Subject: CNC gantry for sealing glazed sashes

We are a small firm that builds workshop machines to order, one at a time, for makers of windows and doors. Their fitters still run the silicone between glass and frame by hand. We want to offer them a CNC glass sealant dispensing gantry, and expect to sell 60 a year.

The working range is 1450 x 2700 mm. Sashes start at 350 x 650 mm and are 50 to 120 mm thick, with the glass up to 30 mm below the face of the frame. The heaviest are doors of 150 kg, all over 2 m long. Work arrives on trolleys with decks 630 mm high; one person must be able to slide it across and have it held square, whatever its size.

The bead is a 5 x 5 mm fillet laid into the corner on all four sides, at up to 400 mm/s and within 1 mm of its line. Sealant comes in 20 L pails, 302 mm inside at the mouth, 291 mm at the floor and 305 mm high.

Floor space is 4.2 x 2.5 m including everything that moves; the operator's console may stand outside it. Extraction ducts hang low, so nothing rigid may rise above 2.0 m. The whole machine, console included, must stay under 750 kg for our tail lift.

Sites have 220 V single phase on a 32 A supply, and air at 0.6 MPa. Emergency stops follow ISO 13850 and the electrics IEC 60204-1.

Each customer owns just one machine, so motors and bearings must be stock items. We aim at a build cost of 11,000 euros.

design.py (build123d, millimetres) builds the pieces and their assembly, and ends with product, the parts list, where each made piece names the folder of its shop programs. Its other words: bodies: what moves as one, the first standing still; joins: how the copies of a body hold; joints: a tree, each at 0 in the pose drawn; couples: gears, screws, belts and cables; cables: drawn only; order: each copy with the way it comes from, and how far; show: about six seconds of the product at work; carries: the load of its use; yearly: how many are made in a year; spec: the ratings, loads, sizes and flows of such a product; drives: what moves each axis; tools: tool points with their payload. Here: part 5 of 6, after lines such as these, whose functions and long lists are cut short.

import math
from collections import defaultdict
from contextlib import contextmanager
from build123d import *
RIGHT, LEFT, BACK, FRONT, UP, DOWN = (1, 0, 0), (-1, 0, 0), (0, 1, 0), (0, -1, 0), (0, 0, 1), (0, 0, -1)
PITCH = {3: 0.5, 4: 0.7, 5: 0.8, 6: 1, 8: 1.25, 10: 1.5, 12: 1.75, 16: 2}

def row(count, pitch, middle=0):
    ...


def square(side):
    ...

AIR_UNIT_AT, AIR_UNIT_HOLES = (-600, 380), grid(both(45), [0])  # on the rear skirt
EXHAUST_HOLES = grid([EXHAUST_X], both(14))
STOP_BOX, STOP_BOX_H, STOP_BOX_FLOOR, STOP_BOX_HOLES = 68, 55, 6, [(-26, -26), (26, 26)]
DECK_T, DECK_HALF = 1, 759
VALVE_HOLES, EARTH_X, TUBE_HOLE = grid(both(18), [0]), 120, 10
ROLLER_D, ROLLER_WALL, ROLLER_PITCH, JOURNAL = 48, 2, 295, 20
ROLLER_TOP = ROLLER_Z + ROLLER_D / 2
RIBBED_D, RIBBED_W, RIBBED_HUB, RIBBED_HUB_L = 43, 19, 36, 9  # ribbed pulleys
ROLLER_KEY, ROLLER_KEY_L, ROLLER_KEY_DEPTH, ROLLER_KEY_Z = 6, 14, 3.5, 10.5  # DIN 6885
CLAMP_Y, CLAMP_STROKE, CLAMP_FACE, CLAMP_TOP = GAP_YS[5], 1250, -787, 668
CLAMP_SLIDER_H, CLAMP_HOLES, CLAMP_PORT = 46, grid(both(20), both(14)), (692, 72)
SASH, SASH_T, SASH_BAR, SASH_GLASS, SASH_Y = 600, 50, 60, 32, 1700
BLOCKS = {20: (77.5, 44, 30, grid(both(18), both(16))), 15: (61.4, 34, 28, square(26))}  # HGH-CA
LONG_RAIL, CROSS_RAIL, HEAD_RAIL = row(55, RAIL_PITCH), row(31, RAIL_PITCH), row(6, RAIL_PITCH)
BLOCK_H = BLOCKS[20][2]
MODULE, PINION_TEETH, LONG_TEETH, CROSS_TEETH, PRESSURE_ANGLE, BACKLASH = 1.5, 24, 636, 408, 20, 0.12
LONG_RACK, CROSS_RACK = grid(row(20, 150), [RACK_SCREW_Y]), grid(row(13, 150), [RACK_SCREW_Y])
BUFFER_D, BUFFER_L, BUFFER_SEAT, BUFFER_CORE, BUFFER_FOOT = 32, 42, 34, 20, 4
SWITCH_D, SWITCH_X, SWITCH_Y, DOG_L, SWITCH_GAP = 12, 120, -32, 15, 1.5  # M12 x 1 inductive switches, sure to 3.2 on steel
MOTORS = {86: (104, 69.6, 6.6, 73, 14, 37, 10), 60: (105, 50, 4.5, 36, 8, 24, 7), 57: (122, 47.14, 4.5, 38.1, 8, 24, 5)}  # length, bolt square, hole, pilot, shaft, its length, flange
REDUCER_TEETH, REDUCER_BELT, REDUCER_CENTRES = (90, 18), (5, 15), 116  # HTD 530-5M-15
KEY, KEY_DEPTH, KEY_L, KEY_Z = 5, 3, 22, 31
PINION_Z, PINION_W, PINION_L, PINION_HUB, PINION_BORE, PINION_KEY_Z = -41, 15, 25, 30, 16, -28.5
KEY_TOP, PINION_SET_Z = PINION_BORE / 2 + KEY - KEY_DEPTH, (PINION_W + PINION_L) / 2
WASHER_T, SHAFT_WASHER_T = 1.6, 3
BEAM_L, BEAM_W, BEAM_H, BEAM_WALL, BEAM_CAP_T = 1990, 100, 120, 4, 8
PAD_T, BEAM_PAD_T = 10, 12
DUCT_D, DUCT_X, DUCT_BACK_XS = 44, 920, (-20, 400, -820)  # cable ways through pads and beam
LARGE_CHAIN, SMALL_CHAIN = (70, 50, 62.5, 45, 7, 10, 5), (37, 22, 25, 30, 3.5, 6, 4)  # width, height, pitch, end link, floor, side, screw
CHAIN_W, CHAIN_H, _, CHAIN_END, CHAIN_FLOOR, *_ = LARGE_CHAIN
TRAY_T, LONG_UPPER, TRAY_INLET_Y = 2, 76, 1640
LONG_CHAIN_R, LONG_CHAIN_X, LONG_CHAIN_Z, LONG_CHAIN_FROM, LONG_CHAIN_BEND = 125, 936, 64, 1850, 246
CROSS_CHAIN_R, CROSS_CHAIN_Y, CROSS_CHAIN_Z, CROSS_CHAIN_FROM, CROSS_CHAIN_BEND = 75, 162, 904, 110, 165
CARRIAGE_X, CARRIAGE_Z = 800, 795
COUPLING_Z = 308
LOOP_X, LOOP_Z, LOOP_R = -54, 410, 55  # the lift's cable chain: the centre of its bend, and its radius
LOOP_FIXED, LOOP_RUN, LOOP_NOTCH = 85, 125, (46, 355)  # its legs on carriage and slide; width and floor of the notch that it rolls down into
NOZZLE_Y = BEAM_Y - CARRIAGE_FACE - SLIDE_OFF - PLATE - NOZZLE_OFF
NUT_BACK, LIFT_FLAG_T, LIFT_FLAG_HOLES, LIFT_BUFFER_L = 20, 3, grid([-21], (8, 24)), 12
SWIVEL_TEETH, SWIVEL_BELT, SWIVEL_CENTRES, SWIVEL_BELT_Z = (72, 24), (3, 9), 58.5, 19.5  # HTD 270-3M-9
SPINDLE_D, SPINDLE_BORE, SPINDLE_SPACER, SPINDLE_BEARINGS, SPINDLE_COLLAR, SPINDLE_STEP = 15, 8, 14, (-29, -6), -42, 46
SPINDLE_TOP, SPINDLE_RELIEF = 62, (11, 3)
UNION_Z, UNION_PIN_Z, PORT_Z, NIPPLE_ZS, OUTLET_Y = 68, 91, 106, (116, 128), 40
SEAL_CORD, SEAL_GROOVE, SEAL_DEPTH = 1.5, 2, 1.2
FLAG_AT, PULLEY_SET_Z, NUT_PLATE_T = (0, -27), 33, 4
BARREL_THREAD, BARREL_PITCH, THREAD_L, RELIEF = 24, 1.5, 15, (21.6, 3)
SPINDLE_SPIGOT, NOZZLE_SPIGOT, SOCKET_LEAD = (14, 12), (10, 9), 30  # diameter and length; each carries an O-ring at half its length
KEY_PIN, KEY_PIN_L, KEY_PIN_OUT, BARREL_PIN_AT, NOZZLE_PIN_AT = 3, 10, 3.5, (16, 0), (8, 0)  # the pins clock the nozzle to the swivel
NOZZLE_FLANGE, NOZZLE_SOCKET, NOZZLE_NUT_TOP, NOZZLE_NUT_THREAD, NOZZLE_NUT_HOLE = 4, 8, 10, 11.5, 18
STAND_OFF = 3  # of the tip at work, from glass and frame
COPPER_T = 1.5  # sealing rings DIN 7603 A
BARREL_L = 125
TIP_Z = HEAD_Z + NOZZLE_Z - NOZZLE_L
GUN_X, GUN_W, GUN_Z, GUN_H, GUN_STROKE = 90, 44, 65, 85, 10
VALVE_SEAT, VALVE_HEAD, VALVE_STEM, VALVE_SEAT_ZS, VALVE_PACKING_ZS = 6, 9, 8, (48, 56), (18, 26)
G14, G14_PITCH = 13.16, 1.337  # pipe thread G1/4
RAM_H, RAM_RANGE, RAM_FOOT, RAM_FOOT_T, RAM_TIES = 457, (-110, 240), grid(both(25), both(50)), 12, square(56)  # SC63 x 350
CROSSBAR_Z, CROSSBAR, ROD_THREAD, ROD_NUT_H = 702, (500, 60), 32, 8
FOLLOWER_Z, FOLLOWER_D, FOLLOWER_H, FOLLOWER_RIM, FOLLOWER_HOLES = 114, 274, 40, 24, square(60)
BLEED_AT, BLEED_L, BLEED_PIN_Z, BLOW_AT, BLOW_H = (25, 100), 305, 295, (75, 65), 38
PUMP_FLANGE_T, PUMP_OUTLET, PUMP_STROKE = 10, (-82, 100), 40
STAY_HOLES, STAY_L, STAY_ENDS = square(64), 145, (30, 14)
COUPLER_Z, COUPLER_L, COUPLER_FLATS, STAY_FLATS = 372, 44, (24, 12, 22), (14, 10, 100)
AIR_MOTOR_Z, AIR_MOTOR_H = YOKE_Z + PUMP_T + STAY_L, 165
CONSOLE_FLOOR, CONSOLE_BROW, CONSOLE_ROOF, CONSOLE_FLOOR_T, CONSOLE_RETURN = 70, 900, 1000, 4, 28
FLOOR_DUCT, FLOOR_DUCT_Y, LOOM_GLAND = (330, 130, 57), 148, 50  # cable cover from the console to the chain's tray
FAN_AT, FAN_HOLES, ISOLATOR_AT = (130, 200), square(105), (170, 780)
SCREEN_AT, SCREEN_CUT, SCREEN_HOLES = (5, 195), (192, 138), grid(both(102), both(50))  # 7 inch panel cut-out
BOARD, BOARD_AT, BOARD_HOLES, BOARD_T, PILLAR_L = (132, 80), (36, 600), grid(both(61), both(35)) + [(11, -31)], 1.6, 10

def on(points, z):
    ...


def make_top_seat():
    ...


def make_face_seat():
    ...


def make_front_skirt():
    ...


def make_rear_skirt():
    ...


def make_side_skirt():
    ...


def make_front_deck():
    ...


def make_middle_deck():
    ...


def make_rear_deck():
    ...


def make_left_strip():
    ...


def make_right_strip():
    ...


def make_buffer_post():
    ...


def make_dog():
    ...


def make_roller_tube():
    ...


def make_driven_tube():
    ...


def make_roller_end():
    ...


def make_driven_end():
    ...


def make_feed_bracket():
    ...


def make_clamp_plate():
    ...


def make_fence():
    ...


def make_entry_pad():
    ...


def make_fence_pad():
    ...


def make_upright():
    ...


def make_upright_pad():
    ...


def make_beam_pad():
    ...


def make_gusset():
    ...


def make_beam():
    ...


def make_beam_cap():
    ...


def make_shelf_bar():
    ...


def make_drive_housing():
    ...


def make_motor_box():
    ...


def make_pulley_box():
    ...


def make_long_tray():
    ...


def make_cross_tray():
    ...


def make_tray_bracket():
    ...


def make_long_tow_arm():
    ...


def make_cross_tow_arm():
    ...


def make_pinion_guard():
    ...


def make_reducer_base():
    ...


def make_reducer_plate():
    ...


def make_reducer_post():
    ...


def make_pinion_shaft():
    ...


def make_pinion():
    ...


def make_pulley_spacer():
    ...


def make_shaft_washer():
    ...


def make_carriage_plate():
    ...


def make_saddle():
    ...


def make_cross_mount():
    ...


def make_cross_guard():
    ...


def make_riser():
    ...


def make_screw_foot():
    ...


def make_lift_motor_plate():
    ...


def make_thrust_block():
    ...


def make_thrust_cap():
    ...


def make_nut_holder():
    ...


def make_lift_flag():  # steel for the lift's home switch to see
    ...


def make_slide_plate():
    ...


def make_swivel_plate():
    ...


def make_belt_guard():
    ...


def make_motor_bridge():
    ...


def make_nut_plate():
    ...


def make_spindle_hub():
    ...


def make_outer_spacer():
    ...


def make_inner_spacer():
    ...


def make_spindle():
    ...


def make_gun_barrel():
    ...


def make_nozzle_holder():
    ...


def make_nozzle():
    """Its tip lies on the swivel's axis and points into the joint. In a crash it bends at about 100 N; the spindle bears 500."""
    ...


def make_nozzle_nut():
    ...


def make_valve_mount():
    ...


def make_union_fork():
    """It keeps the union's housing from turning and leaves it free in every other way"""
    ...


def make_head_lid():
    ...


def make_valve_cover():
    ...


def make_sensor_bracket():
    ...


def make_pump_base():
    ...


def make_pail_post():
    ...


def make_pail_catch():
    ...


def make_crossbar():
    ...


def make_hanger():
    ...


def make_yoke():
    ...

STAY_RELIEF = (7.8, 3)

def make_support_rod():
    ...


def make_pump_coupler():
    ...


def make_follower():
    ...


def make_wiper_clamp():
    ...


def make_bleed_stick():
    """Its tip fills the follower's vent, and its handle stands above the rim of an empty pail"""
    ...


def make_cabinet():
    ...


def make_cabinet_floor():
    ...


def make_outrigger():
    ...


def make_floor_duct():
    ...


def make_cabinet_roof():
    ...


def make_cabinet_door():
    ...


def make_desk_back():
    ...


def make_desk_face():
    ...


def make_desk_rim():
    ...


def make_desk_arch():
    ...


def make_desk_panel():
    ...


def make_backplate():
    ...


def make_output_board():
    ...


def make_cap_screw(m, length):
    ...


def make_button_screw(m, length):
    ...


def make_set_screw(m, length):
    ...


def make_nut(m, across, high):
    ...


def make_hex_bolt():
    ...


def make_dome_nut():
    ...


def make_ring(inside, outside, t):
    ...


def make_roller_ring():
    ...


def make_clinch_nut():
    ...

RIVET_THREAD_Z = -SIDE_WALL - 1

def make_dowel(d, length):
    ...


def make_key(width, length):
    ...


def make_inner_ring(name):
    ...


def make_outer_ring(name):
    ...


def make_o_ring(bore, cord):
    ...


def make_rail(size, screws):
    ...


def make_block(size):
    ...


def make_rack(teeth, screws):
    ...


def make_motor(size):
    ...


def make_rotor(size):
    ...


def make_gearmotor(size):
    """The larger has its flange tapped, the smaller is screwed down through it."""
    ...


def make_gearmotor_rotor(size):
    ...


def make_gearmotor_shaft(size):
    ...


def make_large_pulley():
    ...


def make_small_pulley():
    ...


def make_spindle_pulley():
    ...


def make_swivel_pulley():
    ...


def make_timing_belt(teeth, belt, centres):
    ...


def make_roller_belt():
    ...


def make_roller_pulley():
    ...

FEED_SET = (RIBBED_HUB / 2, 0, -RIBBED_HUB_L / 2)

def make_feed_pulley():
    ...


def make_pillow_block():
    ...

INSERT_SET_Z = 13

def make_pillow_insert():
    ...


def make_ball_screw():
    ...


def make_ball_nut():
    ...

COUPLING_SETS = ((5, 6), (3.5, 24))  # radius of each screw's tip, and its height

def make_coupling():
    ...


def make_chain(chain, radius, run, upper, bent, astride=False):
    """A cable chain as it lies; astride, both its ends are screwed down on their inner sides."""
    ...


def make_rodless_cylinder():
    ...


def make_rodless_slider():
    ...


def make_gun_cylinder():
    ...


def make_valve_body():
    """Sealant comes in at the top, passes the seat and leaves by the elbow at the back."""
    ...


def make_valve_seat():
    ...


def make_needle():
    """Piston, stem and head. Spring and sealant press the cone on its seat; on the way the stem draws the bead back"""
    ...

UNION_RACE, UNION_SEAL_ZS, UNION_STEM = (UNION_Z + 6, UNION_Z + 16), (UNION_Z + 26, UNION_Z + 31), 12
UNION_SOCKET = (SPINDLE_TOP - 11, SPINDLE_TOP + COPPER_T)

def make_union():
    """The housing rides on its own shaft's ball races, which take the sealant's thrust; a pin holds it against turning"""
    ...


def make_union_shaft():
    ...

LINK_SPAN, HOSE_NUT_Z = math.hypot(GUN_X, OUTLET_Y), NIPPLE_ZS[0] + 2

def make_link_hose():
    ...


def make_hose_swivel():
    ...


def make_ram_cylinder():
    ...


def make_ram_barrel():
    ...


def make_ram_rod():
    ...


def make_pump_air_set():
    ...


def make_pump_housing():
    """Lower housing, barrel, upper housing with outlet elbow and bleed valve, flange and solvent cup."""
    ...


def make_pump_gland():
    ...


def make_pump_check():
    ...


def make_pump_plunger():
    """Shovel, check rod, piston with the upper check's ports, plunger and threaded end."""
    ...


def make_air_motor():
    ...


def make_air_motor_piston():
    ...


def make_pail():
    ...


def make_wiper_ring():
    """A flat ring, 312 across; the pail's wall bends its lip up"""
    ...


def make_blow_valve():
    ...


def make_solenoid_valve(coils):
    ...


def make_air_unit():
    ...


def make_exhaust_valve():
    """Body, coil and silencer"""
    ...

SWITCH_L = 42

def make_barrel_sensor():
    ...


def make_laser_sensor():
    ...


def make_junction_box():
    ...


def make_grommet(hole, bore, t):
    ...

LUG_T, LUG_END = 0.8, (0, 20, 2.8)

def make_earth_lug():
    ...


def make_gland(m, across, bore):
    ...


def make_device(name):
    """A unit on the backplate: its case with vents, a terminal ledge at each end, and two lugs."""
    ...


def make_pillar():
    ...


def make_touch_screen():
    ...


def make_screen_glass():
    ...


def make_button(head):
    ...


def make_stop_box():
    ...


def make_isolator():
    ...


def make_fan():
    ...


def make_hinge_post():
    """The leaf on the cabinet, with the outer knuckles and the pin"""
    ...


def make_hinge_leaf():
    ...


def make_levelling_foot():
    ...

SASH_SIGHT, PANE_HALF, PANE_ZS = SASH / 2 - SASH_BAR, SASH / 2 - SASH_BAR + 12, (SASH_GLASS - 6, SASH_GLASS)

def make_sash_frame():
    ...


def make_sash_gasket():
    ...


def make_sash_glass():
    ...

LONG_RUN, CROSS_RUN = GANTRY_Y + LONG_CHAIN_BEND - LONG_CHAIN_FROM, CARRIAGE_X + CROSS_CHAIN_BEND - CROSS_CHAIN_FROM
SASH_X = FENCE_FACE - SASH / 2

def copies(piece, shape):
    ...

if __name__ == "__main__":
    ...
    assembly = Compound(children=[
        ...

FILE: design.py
        *copies("Cap screw M8x16", make_cap_screw(8, 16)),  # Cap screw M8x16
        *copies("Washer M6", make_ring(6.4, 12, WASHER_T)),  # Washer M6
        *copies("Cap screw M6x16", make_cap_screw(6, 16)),  # Cap screw M6x16
        *copies("Feed bracket", make_feed_bracket()),  # Feed bracket
        *copies("Gearmotor", make_gearmotor(86)),  # Gearmotor
        *copies("Gearmotor shaft", make_gearmotor_shaft(86)),  # Gearmotor shaft
        *copies("Gearmotor rotor", make_gearmotor_rotor(86)),  # Gearmotor rotor
        *copies("Cap screw M6x12", make_cap_screw(6, 12)),  # Cap screw M6x12
        *copies("Set screw M5x6", make_set_screw(5, 6)),  # Set screw M5x6
        *copies("Solenoid valve", make_solenoid_valve(1)),  # Solenoid valve
        *copies("Clamp valve", make_solenoid_valve(2)),  # Clamp valve
        *copies("Cap screw M4x30", make_cap_screw(4, 30)),  # Cap screw M4x30
        *copies("Toothed lock washer", make_ring(6.4, 11, LUG_T)),  # Toothed lock washer
        *copies("Earth lug", make_earth_lug()),  # Earth lug
        *copies("Long rail", make_rail(20, LONG_RAIL)),  # Long rail
        *copies("Cap screw M5x16", make_cap_screw(5, 16)),  # Cap screw M5x16
        *copies("Long rack", make_rack(LONG_TEETH, LONG_RACK)),  # Long rack
        *copies("Dog", make_dog()),  # Dog
        *copies("Front deck", make_front_deck()),  # Front deck
        *copies("Work sensor", make_barrel_sensor()),  # Work sensor
        *copies("Thin nut M12", make_nut(12, 18, 6)),  # Thin nut M12
        *copies("Rear deck", make_rear_deck()),  # Rear deck
        *copies("Middle deck", make_middle_deck()),  # Middle deck
        *copies("Small grommet", make_grommet(TUBE_HOLE, 6.4, DECK_T)),  # Small grommet
        *copies("Button screw M5x10", make_button_screw(5, 10)),  # Button screw M5x10
        *copies("Left strip", make_left_strip()),  # Left strip
        *copies("Right strip", make_right_strip()),  # Right strip
        *copies("Button screw M5x20", make_button_screw(5, 20)),  # Button screw M5x20
        *copies("Rodless cylinder", make_rodless_cylinder()),  # Rodless cylinder
        *copies("Rodless slider", make_rodless_slider()),  # Rodless slider
        *copies("Cap screw M5x25", make_cap_screw(5, 25)),  # Cap screw M5x25
        *copies("Fence", make_fence()),  # Fence
        *copies("Cap screw M5x12", make_cap_screw(5, 12)),  # Cap screw M5x12
        *copies("Fence pad", make_fence_pad()),  # Fence pad
        *copies("Entry pad", make_entry_pad()),  # Entry pad
        *copies("Large washer M6", make_ring(6.4, 18, WASHER_T)),  # Large washer M6
        *copies("Cap screw M6x80", make_cap_screw(6, 80)),  # Cap screw M6x80
        *copies("Roller tube", make_roller_tube()),  # Roller tube
        *copies("Driven tube", make_driven_tube()),  # Driven tube
        *copies("Roller end", make_roller_end()),  # Roller end
        *copies("Driven end", make_driven_end()),  # Driven end
        *copies("Roller ring", make_roller_ring()),  # Roller ring
        *copies("Pillow block", make_pillow_block()),  # Pillow block
        *copies("Pillow insert", make_pillow_insert()),  # Pillow insert
        *copies("Cap screw M8x20", make_cap_screw(8, 20)),  # Cap screw M8x20
        *copies("Clamp plate", make_clamp_plate()),  # Clamp plate
        *copies("Button screw M5x12", make_button_screw(5, 12)),  # Button screw M5x12
        *copies("Roller belt", make_roller_belt()),  # Roller belt
        *copies("Roller key", make_key(ROLLER_KEY, ROLLER_KEY_L)),  # Roller key
        *copies("Feed pulley", make_feed_pulley()),  # Feed pulley
        *copies("Roller pulley", make_roller_pulley()),  # Roller pulley
        *copies("Block 20", make_block(20)),  # Block 20
        *copies("Upright", make_upright()),  # Upright
        *copies("Upright pad", make_upright_pad()),  # Upright pad
        *copies("Gusset", make_gusset()),  # Gusset
        *copies("Washer M5", make_ring(5.3, 10, 1)),  # Washer M5
        *copies("Cap screw M5x18", make_cap_screw(5, 18)),  # Cap screw M5x18
        *copies("Beam", make_beam()),  # Beam
        *copies("Top seat", make_top_seat()),  # Top seat
        *copies("Face seat", make_face_seat()),  # Face seat
        *copies("Beam pad", make_beam_pad()),  # Beam pad
        *copies("Beam cap", make_beam_cap()),  # Beam cap
        *copies("Shelf bar", make_shelf_bar()),  # Shelf bar
        *copies("Pump base", make_pump_base()),  # Pump base
        *copies("Pail post", make_pail_post()),  # Pail post
        *copies("Tray bracket", make_tray_bracket()),  # Tray bracket
        *copies("Cross tray", make_cross_tray()),  # Cross tray
        *copies("Dowel", make_dowel(8, 20)),  # Dowel
        *copies("Cross rail", make_rail(20, CROSS_RAIL)),  # Cross rail
        *copies("Cross rack", make_rack(CROSS_TEETH, CROSS_RACK)),  # Cross rack
        *copies("Grommet", make_grommet(DUCT_D, DUCT_D - 6, BEAM_WALL)),  # Grommet
        *copies("Long grommet", make_grommet(DUCT_D, DUCT_D - 6, PAD_T + BEAM_PAD_T + BEAM_WALL)),  # Long grommet
        *copies("Junction box", make_junction_box()),  # Junction box
        *copies("Cap screw M4x25", make_cap_screw(4, 25)),  # Cap screw M4x25
        *copies("Cap screw M10x20", make_cap_screw(10, 20)),  # Cap screw M10x20
        *copies("Home switch", make_barrel_sensor()),  # Home switch
        *copies("Reducer base", make_reducer_base()),  # Reducer base
        *copies("Bearing 6003 outer", make_outer_ring("6003")),  # Bearing 6003 outer
        *copies("Bearing 6003 inner", make_inner_ring("6003")),  # Bearing 6003 inner
        *copies("Pinion shaft", make_pinion_shaft()),  # Pinion shaft
        *copies("Pinion guard", make_pinion_guard()),  # Pinion guard
        *copies("Cross guard", make_cross_guard()),  # Cross guard
        *copies("Cap screw M4x20", make_cap_screw(4, 20)),  # Cap screw M4x20
        *copies("Pulley spacer", make_pulley_spacer()),  # Pulley spacer
        *copies("Key", make_key(KEY, KEY_L)),  # Key
        *copies("Pinion", make_pinion()),  # Pinion
        *copies("Large pulley", make_large_pulley()),  # Large pulley
        *copies("Reducer post", make_reducer_post()),  # Reducer post
        *copies("Reducer belt", make_timing_belt(REDUCER_TEETH, REDUCER_BELT, REDUCER_CENTRES)),  # Reducer belt
        *copies("Reducer plate", make_reducer_plate()),  # Reducer plate
        *copies("Axis motor", make_motor(86)),  # Axis motor
        *copies("Axis rotor", make_rotor(86)),  # Axis rotor
        *copies("Small pulley", make_small_pulley()),  # Small pulley
        *copies("Nut M6", make_nut(6, 10, 5.2)),  # Nut M6
        *copies("Cap screw M6x30", make_cap_screw(6, 30)),  # Cap screw M6x30
        *copies("Cap screw M6x60", make_cap_screw(6, 60)),  # Cap screw M6x60
        *copies("Shaft washer", make_shaft_washer()),  # Shaft washer
        *copies("Washer M8", make_ring(8.4, 16, WASHER_T)),  # Washer M8
        *copies("Cap screw M8x25", make_cap_screw(8, 25)),  # Cap screw M8x25
        *copies("Long tow arm", make_long_tow_arm()),  # Long tow arm
        *copies("Saddle", make_saddle()),  # Saddle
        *copies("Cross mount", make_cross_mount()),  # Cross mount
        *copies("Carriage plate", make_carriage_plate()),  # Carriage plate
        *copies("Cap screw M6x20", make_cap_screw(6, 20)),  # Cap screw M6x20
        *copies("Riser", make_riser()),  # Riser
        *copies("Head rail", make_rail(15, HEAD_RAIL)),  # Head rail
        *copies("Cap screw M4x55", make_cap_screw(4, 55)),  # Cap screw M4x55
        *copies("Block 15", make_block(15)),  # Block 15
        *copies("Ball screw", make_ball_screw()),  # Ball screw
        *copies("Ball nut", make_ball_nut()),  # Ball nut
        *copies("Nut holder", make_nut_holder()),  # Nut holder
        *copies("Lift flag", make_lift_flag()),  # Lift flag
        *copies("Lift buffer", make_ring(17, 28, LIFT_BUFFER_L)),  # Lift buffer
        *copies("Cap screw M5x20", make_cap_screw(5, 20)),  # Cap screw M5x20
        *copies("Thrust block", make_thrust_block()),  # Thrust block
        *copies("Bearing 7001 outer", make_outer_ring("7001")),  # Bearing 7001 outer
        *copies("Bearing 7001 inner", make_inner_ring("7001")),  # Bearing 7001 inner
        *copies("Thrust cap", make_thrust_cap()),  # Thrust cap
        *copies("Cap screw M4x12", make_cap_screw(4, 12)),  # Cap screw M4x12
        *copies("Cap screw M6x25", make_cap_screw(6, 25)),  # Cap screw M6x25
        *copies("Screw foot", make_screw_foot()),  # Screw foot
        *copies("Bearing 6000 outer", make_outer_ring("6000")),  # Bearing 6000 outer
        *copies("Bearing 6000 inner", make_inner_ring("6000")),  # Bearing 6000 inner
        *copies("Coupling", make_coupling()),  # Coupling
        *copies("Lift motor plate", make_lift_motor_plate()),  # Lift motor plate
        *copies("Lift motor", make_motor(60)),  # Lift motor
        *copies("Lift rotor", make_rotor(60)),  # Lift rotor
        *copies("Cap screw M4x16", make_cap_screw(4, 16)),  # Cap screw M4x16
        *copies("Button screw M4x10", make_button_screw(4, 10)),  # Button screw M4x10
        *copies("Button screw M4x12", make_button_screw(4, 12)),  # Button screw M4x12
        *copies("Cross tow arm", make_cross_tow_arm()),  # Cross tow arm
        *copies("Slide plate", make_slide_plate()),  # Slide plate
        *copies("Swivel plate", make_swivel_plate()),  # Swivel plate
        *copies("Valve mount", make_valve_mount()),  # Valve mount
        *copies("Union fork", make_union_fork()),  # Union fork
        *copies("Valve body", make_valve_body()),  # Valve body
        *copies("Valve seat", make_valve_seat()),  # Valve seat
        *copies("Spindle hub", make_spindle_hub()),  # Spindle hub
        *copies("Outer spacer", make_outer_spacer()),  # Outer spacer
        *copies("Inner spacer", make_inner_spacer()),  # Inner spacer
        *copies("Spindle", make_spindle()),  # Spindle
        *copies("Spindle pulley", make_spindle_pulley()),  # Spindle pulley
        *copies("Cap screw M4x8", make_cap_screw(4, 8)),  # Cap screw M4x8
        *copies("Swivel belt", make_timing_belt(SWIVEL_TEETH, SWIVEL_BELT, SWIVEL_CENTRES)),  # Swivel belt
        *copies("Belt guard", make_belt_guard()),  # Belt guard
        *copies("Motor bridge", make_motor_bridge()),  # Motor bridge
        *copies("Nut plate", make_nut_plate()),  # Nut plate
        *copies("Swivel motor", make_gearmotor(57)),  # Swivel motor
        *copies("Swivel motor rotor", make_gearmotor_rotor(57)),  # Swivel motor rotor
        *copies("Swivel motor shaft", make_gearmotor_shaft(57)),  # Swivel motor shaft
        *copies("Swivel pulley", make_swivel_pulley()),  # Swivel pulley
        *copies("Union seal", make_ring(UNION_STEM, 18, UNION_SEAL_ZS[1] - UNION_SEAL_ZS[0])),  # Union seal
        *copies("Union", make_union()),  # Union
        *copies("Union shaft", make_union_shaft()),  # Union shaft
        *copies("Port seal", make_ring(8.2, 11.4, COPPER_T)),  # Port seal

        *copies("Cap screw M5x55", make_cap_screw(5, 55)),  # Cap screw M5x55
        *copies("Gun cylinder", make_gun_cylinder()),  # Gun cylinder
        *copies("Needle", make_needle()),  # Needle
        *copies("Needle seal", make_ring(VALVE_STEM, 14, VALVE_PACKING_ZS[1] - VALVE_PACKING_ZS[0])),  # Needle seal
        *copies("Barrel seal", make_o_ring(SPINDLE_SPIGOT[0] - 2 * SEAL_DEPTH, SEAL_CORD)),  # Barrel seal
        *copies("Gun barrel", make_gun_barrel()),  # Gun barrel
        *copies("Key pin", make_dowel(KEY_PIN, KEY_PIN_L)),  # Key pin
        *copies("Nozzle seal", make_o_ring(NOZZLE_SPIGOT[0] - 2 * SEAL_DEPTH, SEAL_CORD)),  # Nozzle seal
        *copies("Nozzle holder", make_nozzle_holder()),  # Nozzle holder
        *copies("Nozzle", make_nozzle()),  # Nozzle
        *copies("Nozzle nut", make_nozzle_nut()),  # Nozzle nut
        *copies("Link hose", make_link_hose()),  # Link hose
        *copies("Sensor bracket", make_sensor_bracket()),  # Sensor bracket
        *copies("Laser sensor", make_laser_sensor()),  # Laser sensor
        *copies("Head lid", make_head_lid()),  # Head lid
        *copies("Inlet seal", make_ring(14.2, 18, COPPER_T)),  # Inlet seal
        *copies("Hose swivel", make_hose_swivel()),  # Hose swivel
        *copies("Valve cover", make_valve_cover()),  # Valve cover
        *copies("Ram cylinder", make_ram_cylinder()),  # Ram cylinder
        *copies("Ram rod", make_ram_rod()),  # Ram rod
        *copies("Ram barrel", make_ram_barrel()),  # Ram barrel
        *copies("Thin nut M16", make_nut(16, 24, ROD_NUT_H)),  # Thin nut M16
        *copies("Pump air set", make_pump_air_set()),  # Pump air set
        *copies("Pail", make_pail()),  # Pail
        *copies("Pail catch", make_pail_catch()),  # Pail catch
        *copies("Cap screw M5x10", make_cap_screw(5, 10)),  # Cap screw M5x10
        *copies("Crossbar", make_crossbar()),  # Crossbar
        *copies("Hanger", make_hanger()),  # Hanger
        *copies("Yoke", make_yoke()),  # Yoke
        *copies("Pump housing", make_pump_housing()),  # Pump housing
        *copies("Pump gland", make_pump_gland()),  # Pump gland
        *copies("Pump check", make_pump_check()),  # Pump check
        *copies("Pump plunger", make_pump_plunger()),  # Pump plunger
        *copies("Pump coupler", make_pump_coupler()),  # Pump coupler
        *copies("Air motor", make_air_motor()),  # Air motor
        *copies("Air motor piston", make_air_motor_piston()),  # Air motor piston
        *copies("Support rod", make_support_rod()),  # Support rod
        *copies("Nut M10", make_nut(10, 16, 8.4)),  # Nut M10
        *copies("Follower", make_follower()),  # Follower
        *copies("Hex bolt M10x25", make_hex_bolt()),  # Hex bolt M10x25
        *copies("Wiper ring", make_wiper_ring()),  # Wiper ring
        *copies("Wiper clamp", make_wiper_clamp()),  # Wiper clamp
        *copies("Blow valve", make_blow_valve()),  # Blow valve
        *copies("Bleed stick", make_bleed_stick()),  # Bleed stick
        *copies("Bleed handle", make_dowel(6, 60)),  # Bleed handle
        *copies("Dome nut", make_dome_nut()),  # Dome nut
        *copies("Buffer post", make_buffer_post()),  # Buffer post
        *copies("Buffer", make_ring(BUFFER_CORE + 0.1, BUFFER_D, BUFFER_L - BUFFER_FOOT)),  # Buffer
        *copies("Cross buffer", make_ring(BUFFER_CORE + 0.1, BUFFER_D, BUFFER_L - BUFFER_FOOT)),  # Cross buffer
        *copies("Cap screw M8x45", make_cap_screw(8, 45)),  # Cap screw M8x45
        *copies("Side skirt", make_side_skirt()),  # Side skirt
        *copies("Button screw M6x12", make_button_screw(6, 12)),  # Button screw M6x12
        *copies("Stop button", make_button(38)),  # Stop button
        *copies("Stop box", make_stop_box()),  # Stop box
        *copies("Button nut", make_nut(22, 27, 6)),  # Button nut
        *copies("Long tray", make_long_tray()),  # Long tray
        *copies("Tray grommet", make_grommet(DUCT_D, DUCT_D - 6, TRAY_T)),  # Tray grommet
        *copies("Button screw M6x16", make_button_screw(6, 16)),  # Button screw M6x16
        *copies("Front skirt", make_front_skirt()),  # Front skirt
        *copies("Rear skirt", make_rear_skirt()),  # Rear skirt
        *copies("Air unit", make_air_unit()),  # Air unit
        *copies("Exhaust valve", make_exhaust_valve()),  # Exhaust valve
        *copies("Long chain run", make_chain(LARGE_CHAIN, LONG_CHAIN_R, LONG_RUN, LONG_UPPER, False)),  # Long chain run
        *copies("Long chain bend", make_chain(LARGE_CHAIN, LONG_CHAIN_R, LONG_RUN, LONG_UPPER, True)),  # Long chain bend
        *copies("Nut M5", make_nut(5, 8, 4.7)),  # Nut M5
        *copies("Cross chain run", make_chain(LARGE_CHAIN, CROSS_CHAIN_R, CROSS_RUN, CHAIN_END, False)),  # Cross chain run
        *copies("Cross chain bend", make_chain(LARGE_CHAIN, CROSS_CHAIN_R, CROSS_RUN, CHAIN_END, True)),  # Cross chain bend
        *copies("Lift chain run", make_chain(SMALL_CHAIN, LOOP_R, LOOP_RUN, LOOP_FIXED, False, astride=True)),  # Lift chain run
        *copies("Lift chain bend", make_chain(SMALL_CHAIN, LOOP_R, LOOP_RUN, LOOP_FIXED, True, astride=True)),  # Lift chain bend
        *copies("Drive housing", make_drive_housing()),  # Drive housing
        *copies("Motor box", make_motor_box()),  # Motor box
        *copies("Pulley box", make_pulley_box()),  # Pulley box
        *copies("Cabinet", make_cabinet()),  # Cabinet
        *copies("Cabinet floor", make_cabinet_floor()),  # Cabinet floor
        *copies("Outrigger", make_outrigger()),  # Outrigger
        *copies("Cabinet roof", make_cabinet_roof()),  # Cabinet roof
        *copies("Desk back", make_desk_back()),  # Desk back
        *copies("Desk rim", make_desk_rim()),  # Desk rim
        *copies("Desk arch", make_desk_arch()),  # Desk arch
        *copies("Desk face", make_desk_face()),  # Desk face
        *copies("Clinch nut", make_clinch_nut()),  # Clinch nut
        *copies("Levelling foot", make_levelling_foot()),  # Levelling foot
        *copies("Floor duct", make_floor_duct()),  # Floor duct
        *copies("Button screw M6x10", make_button_screw(6, 10)),  # Button screw M6x10
        *copies("Mains gland", make_gland(20, 24, 12)),  # Mains gland
        *copies("Gland nut", make_nut(20, 24, 5)),  # Gland nut
        *copies("Loom gland", make_gland(LOOM_GLAND, 57, 38)),  # Loom gland
        *copies("Loom gland nut", make_nut(LOOM_GLAND, 57, 5)),  # Loom gland nut
        *copies("Backplate", make_backplate()),  # Backplate
        *copies("Stepper drive", make_device("Stepper drive")),  # Stepper drive
        *copies("Controller", make_device("Controller")),  # Controller
        *copies("Safety relay", make_device("Safety relay")),  # Safety relay
        *copies("Drive supply", make_device("Drive supply")),  # Drive supply
        *copies("Control supply", make_device("Control supply")),  # Control supply
        *copies("Contactor", make_device("Contactor")),  # Contactor
        *copies("Breaker", make_device("Breaker")),  # Breaker
        *copies("Control breaker", make_device("Control breaker")),  # Control breaker
        *copies("Drive breaker", make_device("Drive breaker")),  # Drive breaker
        *copies("Terminal strip", make_device("Terminal strip")),  # Terminal strip
        *copies("Pillar", make_pillar()),  # Pillar
        *copies("Output board", make_output_board()),  # Output board
        *copies("Cap screw M3x8", make_cap_screw(3, 8)),  # Cap screw M3x8
        *copies("Isolator", make_isolator()),  # Isolator
        *copies("Desk panel", make_desk_panel()),  # Desk panel
        *copies("Touch screen", make_touch_screen()),  # Touch screen
        *copies("Screen glass", make_screen_glass()),  # Screen glass
        *copies("Start button", make_button(29)),  # Start button
        *copies("Reset button", make_button(29)),  # Reset button
        *copies("Cabinet door", make_cabinet_door()),  # Cabinet door
        *copies("Fan", make_fan()),  # Fan
        *copies("Hinge post", make_hinge_post()),  # Hinge post
        *copies("Hinge leaf", make_hinge_leaf()),  # Hinge leaf
        *copies("Sash frame", make_sash_frame()),  # Sash frame
        *copies("Sash gasket", make_sash_gasket()),  # Sash gasket
        *copies("Sash glass", make_sash_glass()),  # Sash glass
    ])


# ---------------------------------------------------------------- the product
def made(folder, material, finish, **more):
    return {"folder": folder, "material": material, "finish": finish, **more}


def bought(name, finish=None, grams=None, **more):
    return {key: value for key, value in {"bought": name, "finish": finish, "grams": grams, **more}.items() if value}


def thread(male, d, start, length, way=DOWN, pitch=None):
    return {"male": male, "d": d, "pitch": pitch or PITCH[d], "from": list(start), "to": list(Vector(start) + Vector(way) * length)}


def tappings(d, mouths, depth, way=DOWN):
    return [thread(False, d, mouth, depth, way) for mouth in mouths]


def sealing_cycle():
    """The rollers feed the sash, the clamp holds it, and the nozzle runs once round its glass. The gun is shut while the nozzle turns at a corner."""
    feed, half = 200, SASH_SIGHT - STAND_OFF
    left, right = row(2, 2 * half, SASH_X - CARRIAGE_X)
    near, far = row(2, 2 * half, SASH_Y + feed - NOZZLE_Y)
    show = [
        {"move": {"feed": math.degrees(feed / (ROLLER_D / 2)), "sash": feed, "carriage": -1100, "head": 40}, "seconds": 1},
        {"move": {"clamp": SASH_X - SASH / 2 - CLAMP_FACE, "gantry": far, "carriage": left, "swivel": -180}, "seconds": 1.2},
        {"move": {"head": ROLLER_TOP + SASH_GLASS + STAND_OFF - TIP_Z}, "seconds": 0.5},
    ]
    for k, side in enumerate(({"gantry": near}, {"carriage": right}, {"gantry": far}, {"carriage": left})):
        show += [
            {"move": {"needle": GUN_STROKE}, "seconds": 0.1},
            {"move": {**side, "plunger": PUMP_STROKE / 2 * (-1) ** k, "ram": -k - 1}, "seconds": 0.6, "steady": True},
            {"move": {"needle": 0}, "seconds": 0.1},
            {"move": {"swivel": 90 * k - 90}, "seconds": 0.15},
        ]
    return show + [{"move": {"head": 40}, "seconds": 0.4}, {"move": {"clamp": 0, "gantry": 0, "carriage": 0, "swivel": 0}, "seconds": 1}]


STEEL, STRONG_STEEL, SHEET_STEEL, TURNING_STEEL = "mild steel S235", "structural steel S355", "steel DC01", "free-cutting steel 11SMnPb30"
ALUMINIUM, STAINLESS, BRASS = "aluminium 6061-T6", "stainless steel 303", "brass C360"
ORANGE, DARK, GREY = "#e2431e paint", "#2a2c2e paint", "#5c5e5e paint"
AXIS_MOTOR = "closed-loop stepper motor 86 mm, 4.5 N m, 60 V 6 A, 1000-line encoder"
LIFT_MOTOR = "closed-loop stepper motor 60 mm, 2 N m, 60 V 4 A, 1000-line encoder, 24 V power-off brake"
SWIVEL_MOTOR = "closed-loop stepper motor 57 mm, 2 N m, 60 V 4 A, 1000-line encoder, with 3:1 planetary gearbox"
GEARMOTOR = "closed-loop stepper motor 86 mm, 4.5 N m, 60 V 6 A, with 5:1 planetary gearbox"
BALL_SCREW = "ball screw SFU1605 x 330 with nut, ends machined"
CLAMP_CYLINDER = "flat rodless air cylinder 40 x 1250 with guided slider and speed controllers"
SEALANT_VALVE = "snuff-back sealant valve G1/4, 200 bar, hardened needle and seat, PTFE packing, air cylinder 32 x 10 that shuts by spring"
ROTARY_UNION = "rotary union for paste G1/4, 200 bar, with ball races, hardened shaft and PTFE lip seal"
RAM_CYLINDER = "air cylinder SC63 x 350, rod extended by 100, with rear flange and reed switch"
AIR_MOTOR = "reciprocating air motor, cylinder 95 x 40"
PASTE_PUMP = "shovel pump for paste, 20:1, double acting"
SCREEN = "touch screen 7 inch, 24 V 8 W"
HINGE = "screw-on cabinet hinge 50 x 40, die-cast zinc"
WORK = "glazed aluminium sash 600 x 600"
SENSOR_THREAD = [thread(True, SWITCH_D, (0, 0, 0), SWITCH_L - 6, UP, 1)]
BUTTON_THREAD = [thread(True, 22, (0, 0, 0), 14, DOWN, 1)]
STANDARDS = {"Cap screw": "ISO4762", "Button screw": "ISO7380", "Set screw": "ISO4026"}

product = {
    "name": "CNC glass sealant dispensing gantry 1450 x 2700",
    "yearly": 60,
    "pieces": {
        "Foot": made("foot", STEEL, DARK),
        "Leg": made("leg", STEEL, DARK),
        "Left member": made("left_member", STEEL, DARK),
        "Right member": made("right_member", STEEL, DARK),
        "Member cap": made("member_cap", STEEL, DARK),
        "Sill": made("sill", STEEL, DARK),
        "Tie": made("tie", STEEL, DARK),
        "Cross member": made("cross_member", STEEL, DARK),
        "Long seat": made("long_seat", STEEL, DARK),
        "Top seat": made("top_seat", STEEL, DARK),
        "Face seat": made("face_seat", STEEL, DARK),
        "Upright": made("upright", STEEL, DARK),
        "Upright pad": made("upright_pad", STEEL, DARK),
        "Beam pad": made("beam_pad", STEEL, DARK),
        "Gusset": made("gusset", STEEL, DARK),
        "Beam": made("beam", STEEL, DARK),
        "Beam cap": made("beam_cap", STEEL, DARK),
        "Shelf bar": made("shelf_bar", STEEL, DARK),
        "Tray bracket": made("tray_bracket", STEEL, DARK),
        "Feed bracket": made("feed_bracket", STEEL, DARK),
        "Long tow arm": made("long_tow_arm", STRONG_STEEL, DARK),
        "Cross tow arm": made("cross_tow_arm", STRONG_STEEL, DARK),
        "Pump base": made("pump_base", STEEL, DARK),
        "Crossbar": made("crossbar", STEEL, DARK),
        "Hanger": made("hanger", STEEL, DARK),
        "Yoke": made("yoke", STEEL, DARK),
        "Long tray": made("long_tray", SHEET_STEEL, DARK),
        "Cross tray": made("cross_tray", SHEET_STEEL, DARK),
        "Front skirt": made("front_skirt", SHEET_STEEL, ORANGE),
        "Rear skirt": made("rear_skirt", SHEET_STEEL, ORANGE),
        "Side skirt": made("side_skirt", SHEET_STEEL, ORANGE),
        "Drive housing": made("drive_housing", SHEET_STEEL, ORANGE),
        "Motor box": made("motor_box", SHEET_STEEL, ORANGE),
        "Pulley box": made("pulley_box", SHEET_STEEL, ORANGE),
        "Belt guard": made("belt_guard", SHEET_STEEL, ORANGE),
        "Motor bridge": made("motor_bridge", SHEET_STEEL, "zinc steel"),
        "Desk panel": made("desk_panel", SHEET_STEEL, ORANGE),
        "Left strip": made("left_strip", STEEL, ORANGE),
        "Right strip": made("right_strip", STEEL, ORANGE),
        "Clamp plate": made("clamp_plate", STRONG_STEEL, ORANGE),
        "Fence": made("fence", STEEL, ORANGE),
        "Front deck": made("front_deck", SHEET_STEEL, "#47494d paint"),
        "Middle deck": made("middle_deck", SHEET_STEEL, "#47494d paint"),
        "Rear deck": made("rear_deck", SHEET_STEEL, "#47494d paint"),
        "Roller tube": made("roller_tube", STEEL, "#85878c paint"),
        "Driven tube": made("driven_tube", STEEL, "#85878c paint"),
        "Roller end": made("roller_end", STEEL, "#85878c paint"),
        "Driven end": made("driven_end", STEEL, "#85878c paint"),
        "Roller ring": made("roller_ring", "acetal (POM)", "black plastic"),
        "Fence pad": made("fence_pad", "acetal (POM)", "black plastic"),
        "Dog": made("dog", TURNING_STEEL, "blackened steel"),
        "Reducer post": made("reducer_post", TURNING_STEEL, "blackened steel"),
        "Pulley spacer": made("pulley_spacer", TURNING_STEEL, "blackened steel"),
        "Outer spacer": made("outer_spacer", TURNING_STEEL, "blackened steel"),
        "Inner spacer": made("inner_spacer", TURNING_STEEL, "blackened steel"),
        "Support rod": made("support_rod", TURNING_STEEL, "blackened steel"),
        "Pump coupler": made("pump_coupler", TURNING_STEEL, "blackened steel"),
        "Shaft washer": made("shaft_washer", STEEL, "zinc steel"),
        "Thrust cap": made("thrust_cap", STEEL, "zinc steel"),
        "Sensor bracket": made("sensor_bracket", STEEL, "zinc steel"),
        "Pinion shaft": made("pinion_shaft", "alloy steel 42CrMo4", "blackened steel"),
        "Reducer base": made("reducer_base", ALUMINIUM, "aluminium"),
        "Reducer plate": made("reducer_plate", ALUMINIUM, "aluminium"),
        "Riser": made("riser", ALUMINIUM, "aluminium"),
        "Screw foot": made("screw_foot", ALUMINIUM, "aluminium"),
        "Thrust block": made("thrust_block", ALUMINIUM, "aluminium"),
        "Nut holder": made("nut_holder", ALUMINIUM, "aluminium"),
        "Slide plate": made("slide_plate", ALUMINIUM, "aluminium"),
        "Swivel plate": made("swivel_plate", ALUMINIUM, "aluminium"),
        "Spindle hub": made("spindle_hub", ALUMINIUM, "aluminium"),
        "Follower": made("follower", ALUMINIUM, "aluminium", threads=tappings(10, on([BLEED_AT], FOLLOWER_RIM), FOLLOWER_RIM)),
        "Carriage plate": made("carriage_plate", ALUMINIUM, DARK),
        "Saddle": made("saddle", ALUMINIUM, DARK),
        "Cross mount": made("cross_mount", STEEL, "blackened steel"),
        "Lift motor plate": made("lift_motor_plate", ALUMINIUM, DARK),
        "Head lid": made("head_lid", ALUMINIUM, DARK),
        "Spindle": made("spindle", "stainless steel 420", "stainless steel", threads=[thread(True, G14, (0, 0, SPINDLE_TOP), SPINDLE_TOP - SPINDLE_STEP - SPINDLE_RELIEF[1], DOWN, G14_PITCH)]),
        "Gun barrel": made("gun_barrel", BRASS, "brass", threads=[thread(True, BARREL_THREAD, (0, 0, -BARREL_L), THREAD_L - RELIEF[1], UP, BARREL_PITCH)]),
        "Nozzle nut": made("nozzle_nut", STAINLESS, "stainless steel", threads=[thread(False, BARREL_THREAD, (0, 0, NOZZLE_NUT_TOP), NOZZLE_NUT_THREAD, DOWN, BARREL_PITCH)]),
        "Nozzle": made("nozzle", "stainless steel 304", "stainless steel"),
        "Valve cover": made("valve_cover", SHEET_STEEL, "#c4c4c0 paint"),
        "Cabinet": made("cabinet", SHEET_STEEL, GREY),
        "Cabinet roof": made("cabinet_roof", SHEET_STEEL, GREY),
        "Cabinet door": made("cabinet_door", SHEET_STEEL, GREY),
        "Desk back": made("desk_back", SHEET_STEEL, GREY),
        "Desk face": made("desk_face", SHEET_STEEL, GREY),
        "Desk rim": made("desk_rim", SHEET_STEEL, GREY),
        "Desk arch": made("desk_arch", SHEET_STEEL, GREY),
        "Cabinet floor": made("cabinet_floor", STEEL, GREY),
        "Weld boss": made("weld_boss", STEEL, GREY),
        "Backplate": made("backplate", ALUMINIUM, "aluminium"),
        "Output board": made("output_board", "FR4", "green plastic"),
        "Pinion guard": made("pinion_guard", "acetal (POM)", "black plastic"),
        "Cross guard": made("cross_guard", "acetal (POM)", "black plastic"),
        "Buffer post": made("buffer_post", "alloy steel 42CrMo4", "blackened steel"),
        "Nut plate": made("nut_plate", STEEL, "zinc steel"),
        "Pail post": made("pail_post", STEEL, DARK),
        "Outrigger": made("outrigger", STEEL, GREY),
        "Leg cap": made("leg_cap", STEEL, DARK),
        "Stop post": made("stop_post", STEEL, DARK),
        "Entry pad": made("entry_pad", "acetal (POM)", "black plastic"),
        "Lift flag": made("lift_flag", STEEL, "zinc steel"),
        "Valve mount": made("valve_mount", ALUMINIUM, "aluminium"),
        "Union fork": made("union_fork", STEEL, "zinc steel"),
        "Nozzle holder": made("nozzle_holder", "stainless steel 304", "stainless steel"),
        "Pail catch": made("pail_catch", ALUMINIUM, "aluminium"),
        "Wiper clamp": made("wiper_clamp", STEEL, "zinc steel"),
        "Bleed stick": made("bleed_stick", STAINLESS, "stainless steel", threads=[thread(True, 10, (0, 0, -FOLLOWER_RIM), FOLLOWER_RIM - STAY_RELIEF[1], UP)]),
        "Floor duct": made("floor_duct", SHEET_STEEL, GREY),
        "Long rail": bought("profile rail HGR20 x 3280", "blackened steel", 7250),
        "Cross rail": bought("profile rail HGR20 x 1840", "blackened steel", 4070),
        "Head rail": bought("profile rail HGR15 x 340", "steel", 490),
        "Block 20": bought("linear guide block HGH20CA, sealed", "steel", 300, threads=tappings(5, on(BLOCKS[20][3], BLOCK_H), 6)),
        "Block 15": bought("linear guide block HGH15CA, sealed", "steel", 180, threads=tappings(4, on(BLOCKS[15][3], BLOCKS[15][2]), 5)),
        "Long rack": bought("gear rack module 1.5, 17 x 17 x 2997", "blackened steel", 6000),
        "Cross rack": bought("gear rack module 1.5, 17 x 17 x 1923", "blackened steel", 3840),
        "Buffer": bought("rubber tube 32 x 20, 38 long, 70 Shore A", "black rubber", 23, material="rubber NBR"),
        "Axis motor": bought(AXIS_MOTOR, "black paint", 1950),
        "Axis rotor": bought(AXIS_MOTOR, "steel", 650),
        "Lift motor": bought(LIFT_MOTOR, "black paint", 1250),
        "Lift rotor": bought(LIFT_MOTOR, "steel", 350),
        "Swivel motor": bought(SWIVEL_MOTOR, "black paint", 1600),
        "Swivel motor rotor": bought(SWIVEL_MOTOR, "steel", 350),
        "Swivel motor shaft": bought(SWIVEL_MOTOR, "steel", 170),
        "Gearmotor": bought(GEARMOTOR, "black paint", 3650, threads=tappings(6, on(square(MOTORS[86][1]), 0), 12)),
        "Gearmotor shaft": bought(GEARMOTOR, "steel", 430),
        "Gearmotor rotor": bought(GEARMOTOR, "steel", 650),
        "Large pulley": bought("timing pulley HTD 90-5M-15, bore 17 with keyway", "aluminium", 480),
        "Small pulley": bought("timing pulley HTD 18-5M-15, bore 14 with keyway", "aluminium", 30, threads=tappings(5, [(13, 0, 21.5)], 6, LEFT)),
        "Spindle pulley": bought("timing pulley HTD 72-3M-9, bore 15", "aluminium", 110, threads=tappings(5, [(14, 0, PULLEY_SET_Z - SWIVEL_BELT_Z)], 7, LEFT) + tappings(4, on([FLAG_AT], 10), 11)),
        "Swivel pulley": bought("timing pulley HTD 24-3M-9, bore 12", "aluminium", 16, threads=tappings(5, [(12, 0, PULLEY_SET_Z - SWIVEL_BELT_Z)], 7, LEFT)),
        "Reducer belt": bought("timing belt HTD 530-5M-15", "black rubber", 32, material="rubber CR"),
        "Swivel belt": bought("timing belt HTD 270-3M-9", "black rubber", 7, material="rubber CR"),
        "Pillow block": bought("pillow block ball bearing KP004", "zinc", 130),
        "Pillow insert": bought("pillow block ball bearing KP004", "blackened steel", 80, threads=tappings(5, [(0, 15, INSERT_SET_Z)], 5.5, FRONT)),
        "Ball screw": bought(BALL_SCREW, "steel", 470, threads=[thread(True, 12, (0, 0, COUPLING_Z - 1), 12, DOWN, 1)]),
        "Ball nut": bought(BALL_SCREW, "steel", 190),
        "Coupling": bought("beam coupling 25 x 30, bores 8 and 10", "aluminium", 30, threads=tappings(5, [(-12.5, 0, z) for _, z in COUPLING_SETS], 9.5, RIGHT)),
        "Bearing 6000 outer": bought("BEARING 6000"),
        "Bearing 6000 inner": bought("BEARING 6000"),
        "Bearing 6002 outer": bought("BEARING 6002"),  # 2RS, clearance C3 for its two press fits
        "Bearing 6002 inner": bought("BEARING 6002"),
        "Bearing 6003 outer": bought("BEARING 6003"),  # 2RS, clearance C3 likewise
        "Bearing 6003 inner": bought("BEARING 6003"),
        "Bearing 7001 outer": bought("angular-contact ball bearing 7001, 12 x 28 x 8", "steel", 14),
        "Bearing 7001 inner": bought("angular-contact ball bearing 7001, 12 x 28 x 8", "steel", 7),
        "Long chain run": bought("cable chain 35 x 50, R125, 30 links", "black plastic", 1700),
        "Long chain bend": bought("cable chain 35 x 50, R125, 30 links", "black plastic", 450),
        "Cross chain run": bought("cable chain 35 x 50, R75, 18 links", "black plastic", 1050),
        "Cross chain bend": bought("cable chain 35 x 50, R75, 18 links", "black plastic", 280),
        "Lift chain run": bought("cable chain 15 x 25, R55, 13 links", "black plastic", 65),
        "Lift chain bend": bought("cable chain 15 x 25, R55, 13 links", "black plastic", 90),
        "Rodless cylinder": bought(CLAMP_CYLINDER, "aluminium", 4600),
        "Rodless slider": bought(CLAMP_CYLINDER, "aluminium", 330, threads=tappings(5, on(CLAMP_HOLES, CLAMP_SLIDER_H), 10)),
        "Gun cylinder": bought(SEALANT_VALVE, "aluminium", 170),
        "Needle": bought(SEALANT_VALVE, "stainless steel", 60),
        "Valve body": bought(SEALANT_VALVE, "stainless steel", 1200, threads=[
            thread(False, G14, (0, 0, GUN_H), 13, DOWN, G14_PITCH), thread(True, G14, (0, OUTLET_Y, NIPPLE_ZS[0] - GUN_Z), NIPPLE_ZS[1] - NIPPLE_ZS[0], UP, G14_PITCH)]),
        "Union": bought(ROTARY_UNION, "brass", 280, threads=[thread(True, G14, (0, 0, NIPPLE_ZS[0]), NIPPLE_ZS[1] - NIPPLE_ZS[0], UP, G14_PITCH)]),
        "Ram cylinder": bought(RAM_CYLINDER, "black paint", 1900, threads=tappings(8, on(RAM_TIES, RAM_H), 16)),
        "Ram barrel": bought(RAM_CYLINDER, "aluminium", 640),
        "Ram rod": bought(RAM_CYLINDER, "chrome", 1550, threads=[thread(True, 16, (0, 0, CROSSBAR_Z - ROD_NUT_H), ROD_THREAD, UP, 1.5)]),
        "Pump air set": bought("air manifold with two regulators, 0.35 MPa relief valve, hand valve and pilot-operated checks for the ram, blow-off push valve and 24 V 3 W dump valve for the pump", "black paint", 950),
        "Pump housing": bought(PASTE_PUMP, "blackened steel", 3200),
        "Pump gland": bought(PASTE_PUMP, "brass", 380),
        "Pump check": bought(PASTE_PUMP, "stainless steel", 60),
        "Pump plunger": bought(PASTE_PUMP, "chrome", 560, threads=[thread(True, 12, (0, 0, COUPLER_Z - FOLLOWER_Z - FOLLOWER_H), 18, UP)]),
        "Air motor": bought(AIR_MOTOR, "black paint", 2600, threads=tappings(10, on(STAY_HOLES, 0), 18, UP)),
        "Air motor piston": bought(AIR_MOTOR, "chrome", 590, threads=[thread(True, 12, (0, 0, COUPLER_Z + COUPLER_L - AIR_MOTOR_Z), 18)]),
        "Pail": bought("20 L pail, 302 mouth, 305 high", "white plastic", 1000, material="HDPE"),
        "Wiper ring": bought("lip wiper for 20 L pails of 286 to 305 bore, 312 x 237 x 5", "black rubber", 190, material="rubber NBR"),
        "Union seal": bought(ROTARY_UNION, "white plastic", 2, material="PTFE"),
        "Needle seal": bought(SEALANT_VALVE, "white plastic", 2, material="PTFE"),
        "Port seal": bought("copper sealing ring DIN 7603 8 x 11.5", "copper", 0.7),
        "Barrel seal": bought("ORING 11.6x1.5", material="rubber FKM"),
        "Hose swivel": bought("high-pressure hose swivel, G1/4 tail to G1/2 elbow", "brass", 850, threads=[thread(True, G14, (0, 0, 0), 12, DOWN, G14_PITCH)]),
        "Solenoid valve": bought("5/2 solenoid valve 24 V 3 W", "aluminium", 150),
        "Air unit": bought("lockable air valve, filter regulator and 24 V pressure switch, G1/4", "aluminium", 750, threads=tappings(5, on(AIR_UNIT_HOLES, 0), 12, UP)),
        "Home switch": bought("inductive proximity sensor M12, flush, 4 mm range, 24 V", "chrome", 25, threads=SENSOR_THREAD),
        "Work sensor": bought("photoelectric sensor M12, 24 V", "chrome", 25, threads=SENSOR_THREAD),
        "Laser sensor": bought("laser distance sensor 24 V 2 W, 50 to 300 mm", "grey paint", 180),
        "Junction box": bought("passive sensor distributor, six M12 sockets", "black plastic", 110),
        "Earth lug": bought("earth ring lug DIN 46234, M6, 6 mm2", "tin", 2),
        "Toothed lock washer": bought("toothed lock washer M6 for an earth stud", "zinc steel", 0.3),
        "Small grommet": bought("open grommet for a 10 hole", "black rubber", 1, material="rubber EPDM"),
        "Grommet": bought("open grommet for a 44 hole", "black rubber", 7, material="rubber EPDM"),
        "Mains gland": bought("cable gland M20 x 1.5", "black plastic", 12, threads=[thread(True, 20, (0, 0, 0), 9, DOWN, 1.5)]),
        "Stepper drive": bought("closed-loop stepper drive 24 to 80 V, 8 A peak", "black paint", 580),
        "Controller": bought("motion controller 24 V 10 W, six pulse axes, 16 inputs, 8 outputs", "light grey plastic", 550),
        "Safety relay": bought("two-channel safety relay 24 V with monitored manual reset, feedback loop, four safety contacts and a signal contact", "yellow plastic", 250),
        "Drive supply": bought("power supply 220 V to 60 V 1000 W", "aluminium", 1500),
        "Control supply": bought("power supply 220 V to 24 V 120 W", "aluminium", 600),
        "Contactor": bought("contactor 32 A with mirror contact, coil 24 V", "light grey plastic", 450),
        "Breaker": bought("two-pole circuit breaker 32 A", "white plastic", 220),
        "Terminal strip": bought("terminal strip 24 ways with earth bar, 32 A", "grey plastic", 300),
        "Pillar": bought("hexagon spacer M3 x 10, male and female", "brass", 2, threads=[thread(True, 3, (0, 0, 0), 5), thread(False, 3, (0, 0, PILLAR_L), 8)]),
        "Touch screen": bought(SCREEN, "dark grey plastic", 550, threads=tappings(4, on(SCREEN_HOLES, 0), 7.5, UP)),
        "Screen glass": bought(SCREEN, "#8fa0b0 plastic", 50),
        "Start button": bought("push button 22 mm, 24 V", "yellow plastic", 45, threads=BUTTON_THREAD),
        "Stop button": bought("emergency stop button 22 mm, two NC contacts", "red plastic", 60, threads=BUTTON_THREAD),
        "Isolator": bought("lockable mains isolator switch 220 V 32 A, 22 mm mount", "red plastic", 150, threads=BUTTON_THREAD),
        "Button nut": bought("ring nut M22 x 1", "black plastic", 3, threads=[thread(False, 22, (0, 0, 0), 6, UP, 1)]),
        "Fan": bought("filter fan 120 mm, 24 V 4 W", "black plastic", 180, threads=tappings(4, on(FAN_HOLES, 25), 25)),
        "Hinge post": bought(HINGE, "black paint", 42),
        "Hinge leaf": bought(HINGE, "black paint", 30),
        "Levelling foot": bought("levelling foot M10, 50 across", "zinc steel", 140, threads=[thread(True, 10, (0, 0, 20), CONSOLE_FLOOR - 18, UP)]),
        "Sash frame": bought(WORK, "#2b2a2c paint", 2800, prop=True),
        "Sash gasket": bought(WORK, "black rubber", 150, material="rubber EPDM", prop=True),
        "Sash glass": bought(WORK, "clear", 3800, material="glass", prop=True),
        "Key": bought("parallel key DIN 6885 A 5 x 5 x 22", "steel", 4),
        "Pinion": bought("spur gear module 1.5, 24 teeth, hardened, bore 16 with keyway", "blackened steel", 130, threads=tappings(5, [(PINION_HUB / 2, 0, PINION_SET_Z)], PINION_HUB / 2 - KEY_TOP, LEFT)),
        "Dowel": bought("ISO2338 8x20"),
        "Dome nut": bought("DIN1587 M16x1.5", "red paint"),
        "Clinch nut": bought("CLINCH M4"),
        "Nut M5": bought("ISO4032 M5"),
        "Nut M6": bought("ISO4032 M6"),
        "Nut M10": bought("ISO4032 M10"),
        "Thin nut M12": bought("ISO4035 M12x1"),
        "Washer M8": bought("ISO7089 M8"),
        "Hex bolt M10x25": bought("ISO4017 M10x25"),
        "Rivet nut M4": bought("countersunk blind rivet nut M4, steel", "zinc steel", 1, set=True, threads=tappings(4, [(0, 0, RIVET_THREAD_Z)], 5)),
        "Rivet nut M5": bought("countersunk blind rivet nut M5, steel", "zinc steel", 2, set=True, threads=tappings(5, [(0, 0, RIVET_THREAD_Z)], 6)),
        "Rivet nut M6": bought("countersunk blind rivet nut M6, steel", "zinc steel", 3, set=True, threads=tappings(6, [(0, 0, RIVET_THREAD_Z)], 7)),
        "Circlip": bought("circlip DIN 471 15 x 1", "blackened steel", 0.7, material="spring steel", flexible=True),
        "Washer M5": bought("ISO7089 M5"),
        "Washer M6": bought("ISO7089 M6"),
        "Large washer M6": bought("large plain washer M6, 6.4 x 18 x 1.6", "zinc steel", 2.8),
        "Roller belt": bought("elastic ribbed belt 3 PJ 715", "black rubber", 18, material="rubber EPDM"),
        "Roller key": bought("parallel key DIN 6885 A 6 x 6 x 14", "steel", 4),
        "Feed pulley": bought("ribbed pulley 7 PJ 43 with hub, bore 16 with keyway", "blackened steel", 220, threads=tappings(5, [FEED_SET], RIBBED_HUB / 2 - KEY_TOP, LEFT)),
        "Roller pulley": bought("ribbed pulley 7 PJ 43, bore 20 with keyway", "blackened steel", 150),
        "Nozzle seal": bought("ORING 7.6x1.5", material="rubber FKM"),
        "Inlet seal": bought("copper sealing ring DIN 7603 14 x 18", "copper", 1.3),
        "Control breaker": bought("circuit breaker 4 A, live and neutral", "white plastic", 120),
        "Drive breaker": bought("circuit breaker 16 A, live and neutral", "white plastic", 120),
        "Gland nut": bought("gland lock nut M20 x 1.5", "brass", 7, threads=[thread(False, 20, (0, 0, 0), 5, UP, 1.5)]),
        "Clamp valve": bought("5/3 solenoid valve, centre exhausted, two coils 24 V 3 W", "aluminium", 220),
        "Long grommet": bought("sleeve grommet for a 44 hole, 26 long", "black rubber", 18, material="rubber EPDM"),
        "Tray grommet": bought("open grommet for a 44 hole in 2 mm sheet", "black rubber", 6, material="rubber EPDM"),
        "Stop box": bought("enclosure for one 22 mm button, IP65, with gland", "yellow plastic", 110, threads=[thread(False, 22, (0, 0, STOP_BOX_H), 8, DOWN, 1)]),
        "Lift buffer": bought("buffer ring for a 16 ball screw, 28 x 12", "black rubber", 6, material="rubber NBR"),
        "Valve seat": bought(SEALANT_VALVE, "steel", 8),
        "Union shaft": bought(ROTARY_UNION, "stainless steel", 70, threads=[thread(False, G14, (0, 0, UNION_SOCKET[0]), UNION_SOCKET[1] - UNION_SOCKET[0], UP, G14_PITCH)]),
        "Key pin": bought("ISO2338 3x10"),
        "Link hose": bought("braided PTFE hose DN6, 200 bar, with two G1/4 cone-seat swivel nuts", "stainless steel", 95,
                            threads=[thread(False, G14, (x, 0, HOSE_NUT_Z), NIPPLE_ZS[1] - HOSE_NUT_Z, UP, G14_PITCH) for x in (0, LINK_SPAN)]),
        "Thin nut M16": bought("ISO4035 M16x1.5"),
        "Blow valve": bought("air check valve M10 with flush poppet and 6 mm push-in fitting", "brass", 60, threads=[thread(True, 10, (0, 0, 0), FOLLOWER_RIM)]),
        "Bleed handle": bought("ISO2338 6x60"),
        "Cross buffer": bought("red rubber tube 32 x 20, 38 long, 70 Shore A", "red rubber", 23, material="rubber NBR"),
        "Exhaust valve": bought("soft-start and safety exhaust valve G1/4, 24 V 3 W, vents without power", "aluminium", 380, threads=tappings(5, on(EXHAUST_HOLES, 0), 12, UP)),
        "Loom gland": bought("clamping cable gland M50 x 1.5 with split insert for ten cables", "black plastic", 75, threads=[thread(True, LOOM_GLAND, (0, 0, 0), 9, DOWN, 1.5)]),
        "Loom gland nut": bought("gland lock nut M50 x 1.5", "brass", 35, threads=[thread(False, LOOM_GLAND, (0, 0, 0), 5, UP, 1.5)]),
        "Reset button": bought("push button 22 mm, 24 V, blue", "blue plastic", 45, threads=BUTTON_THREAD),
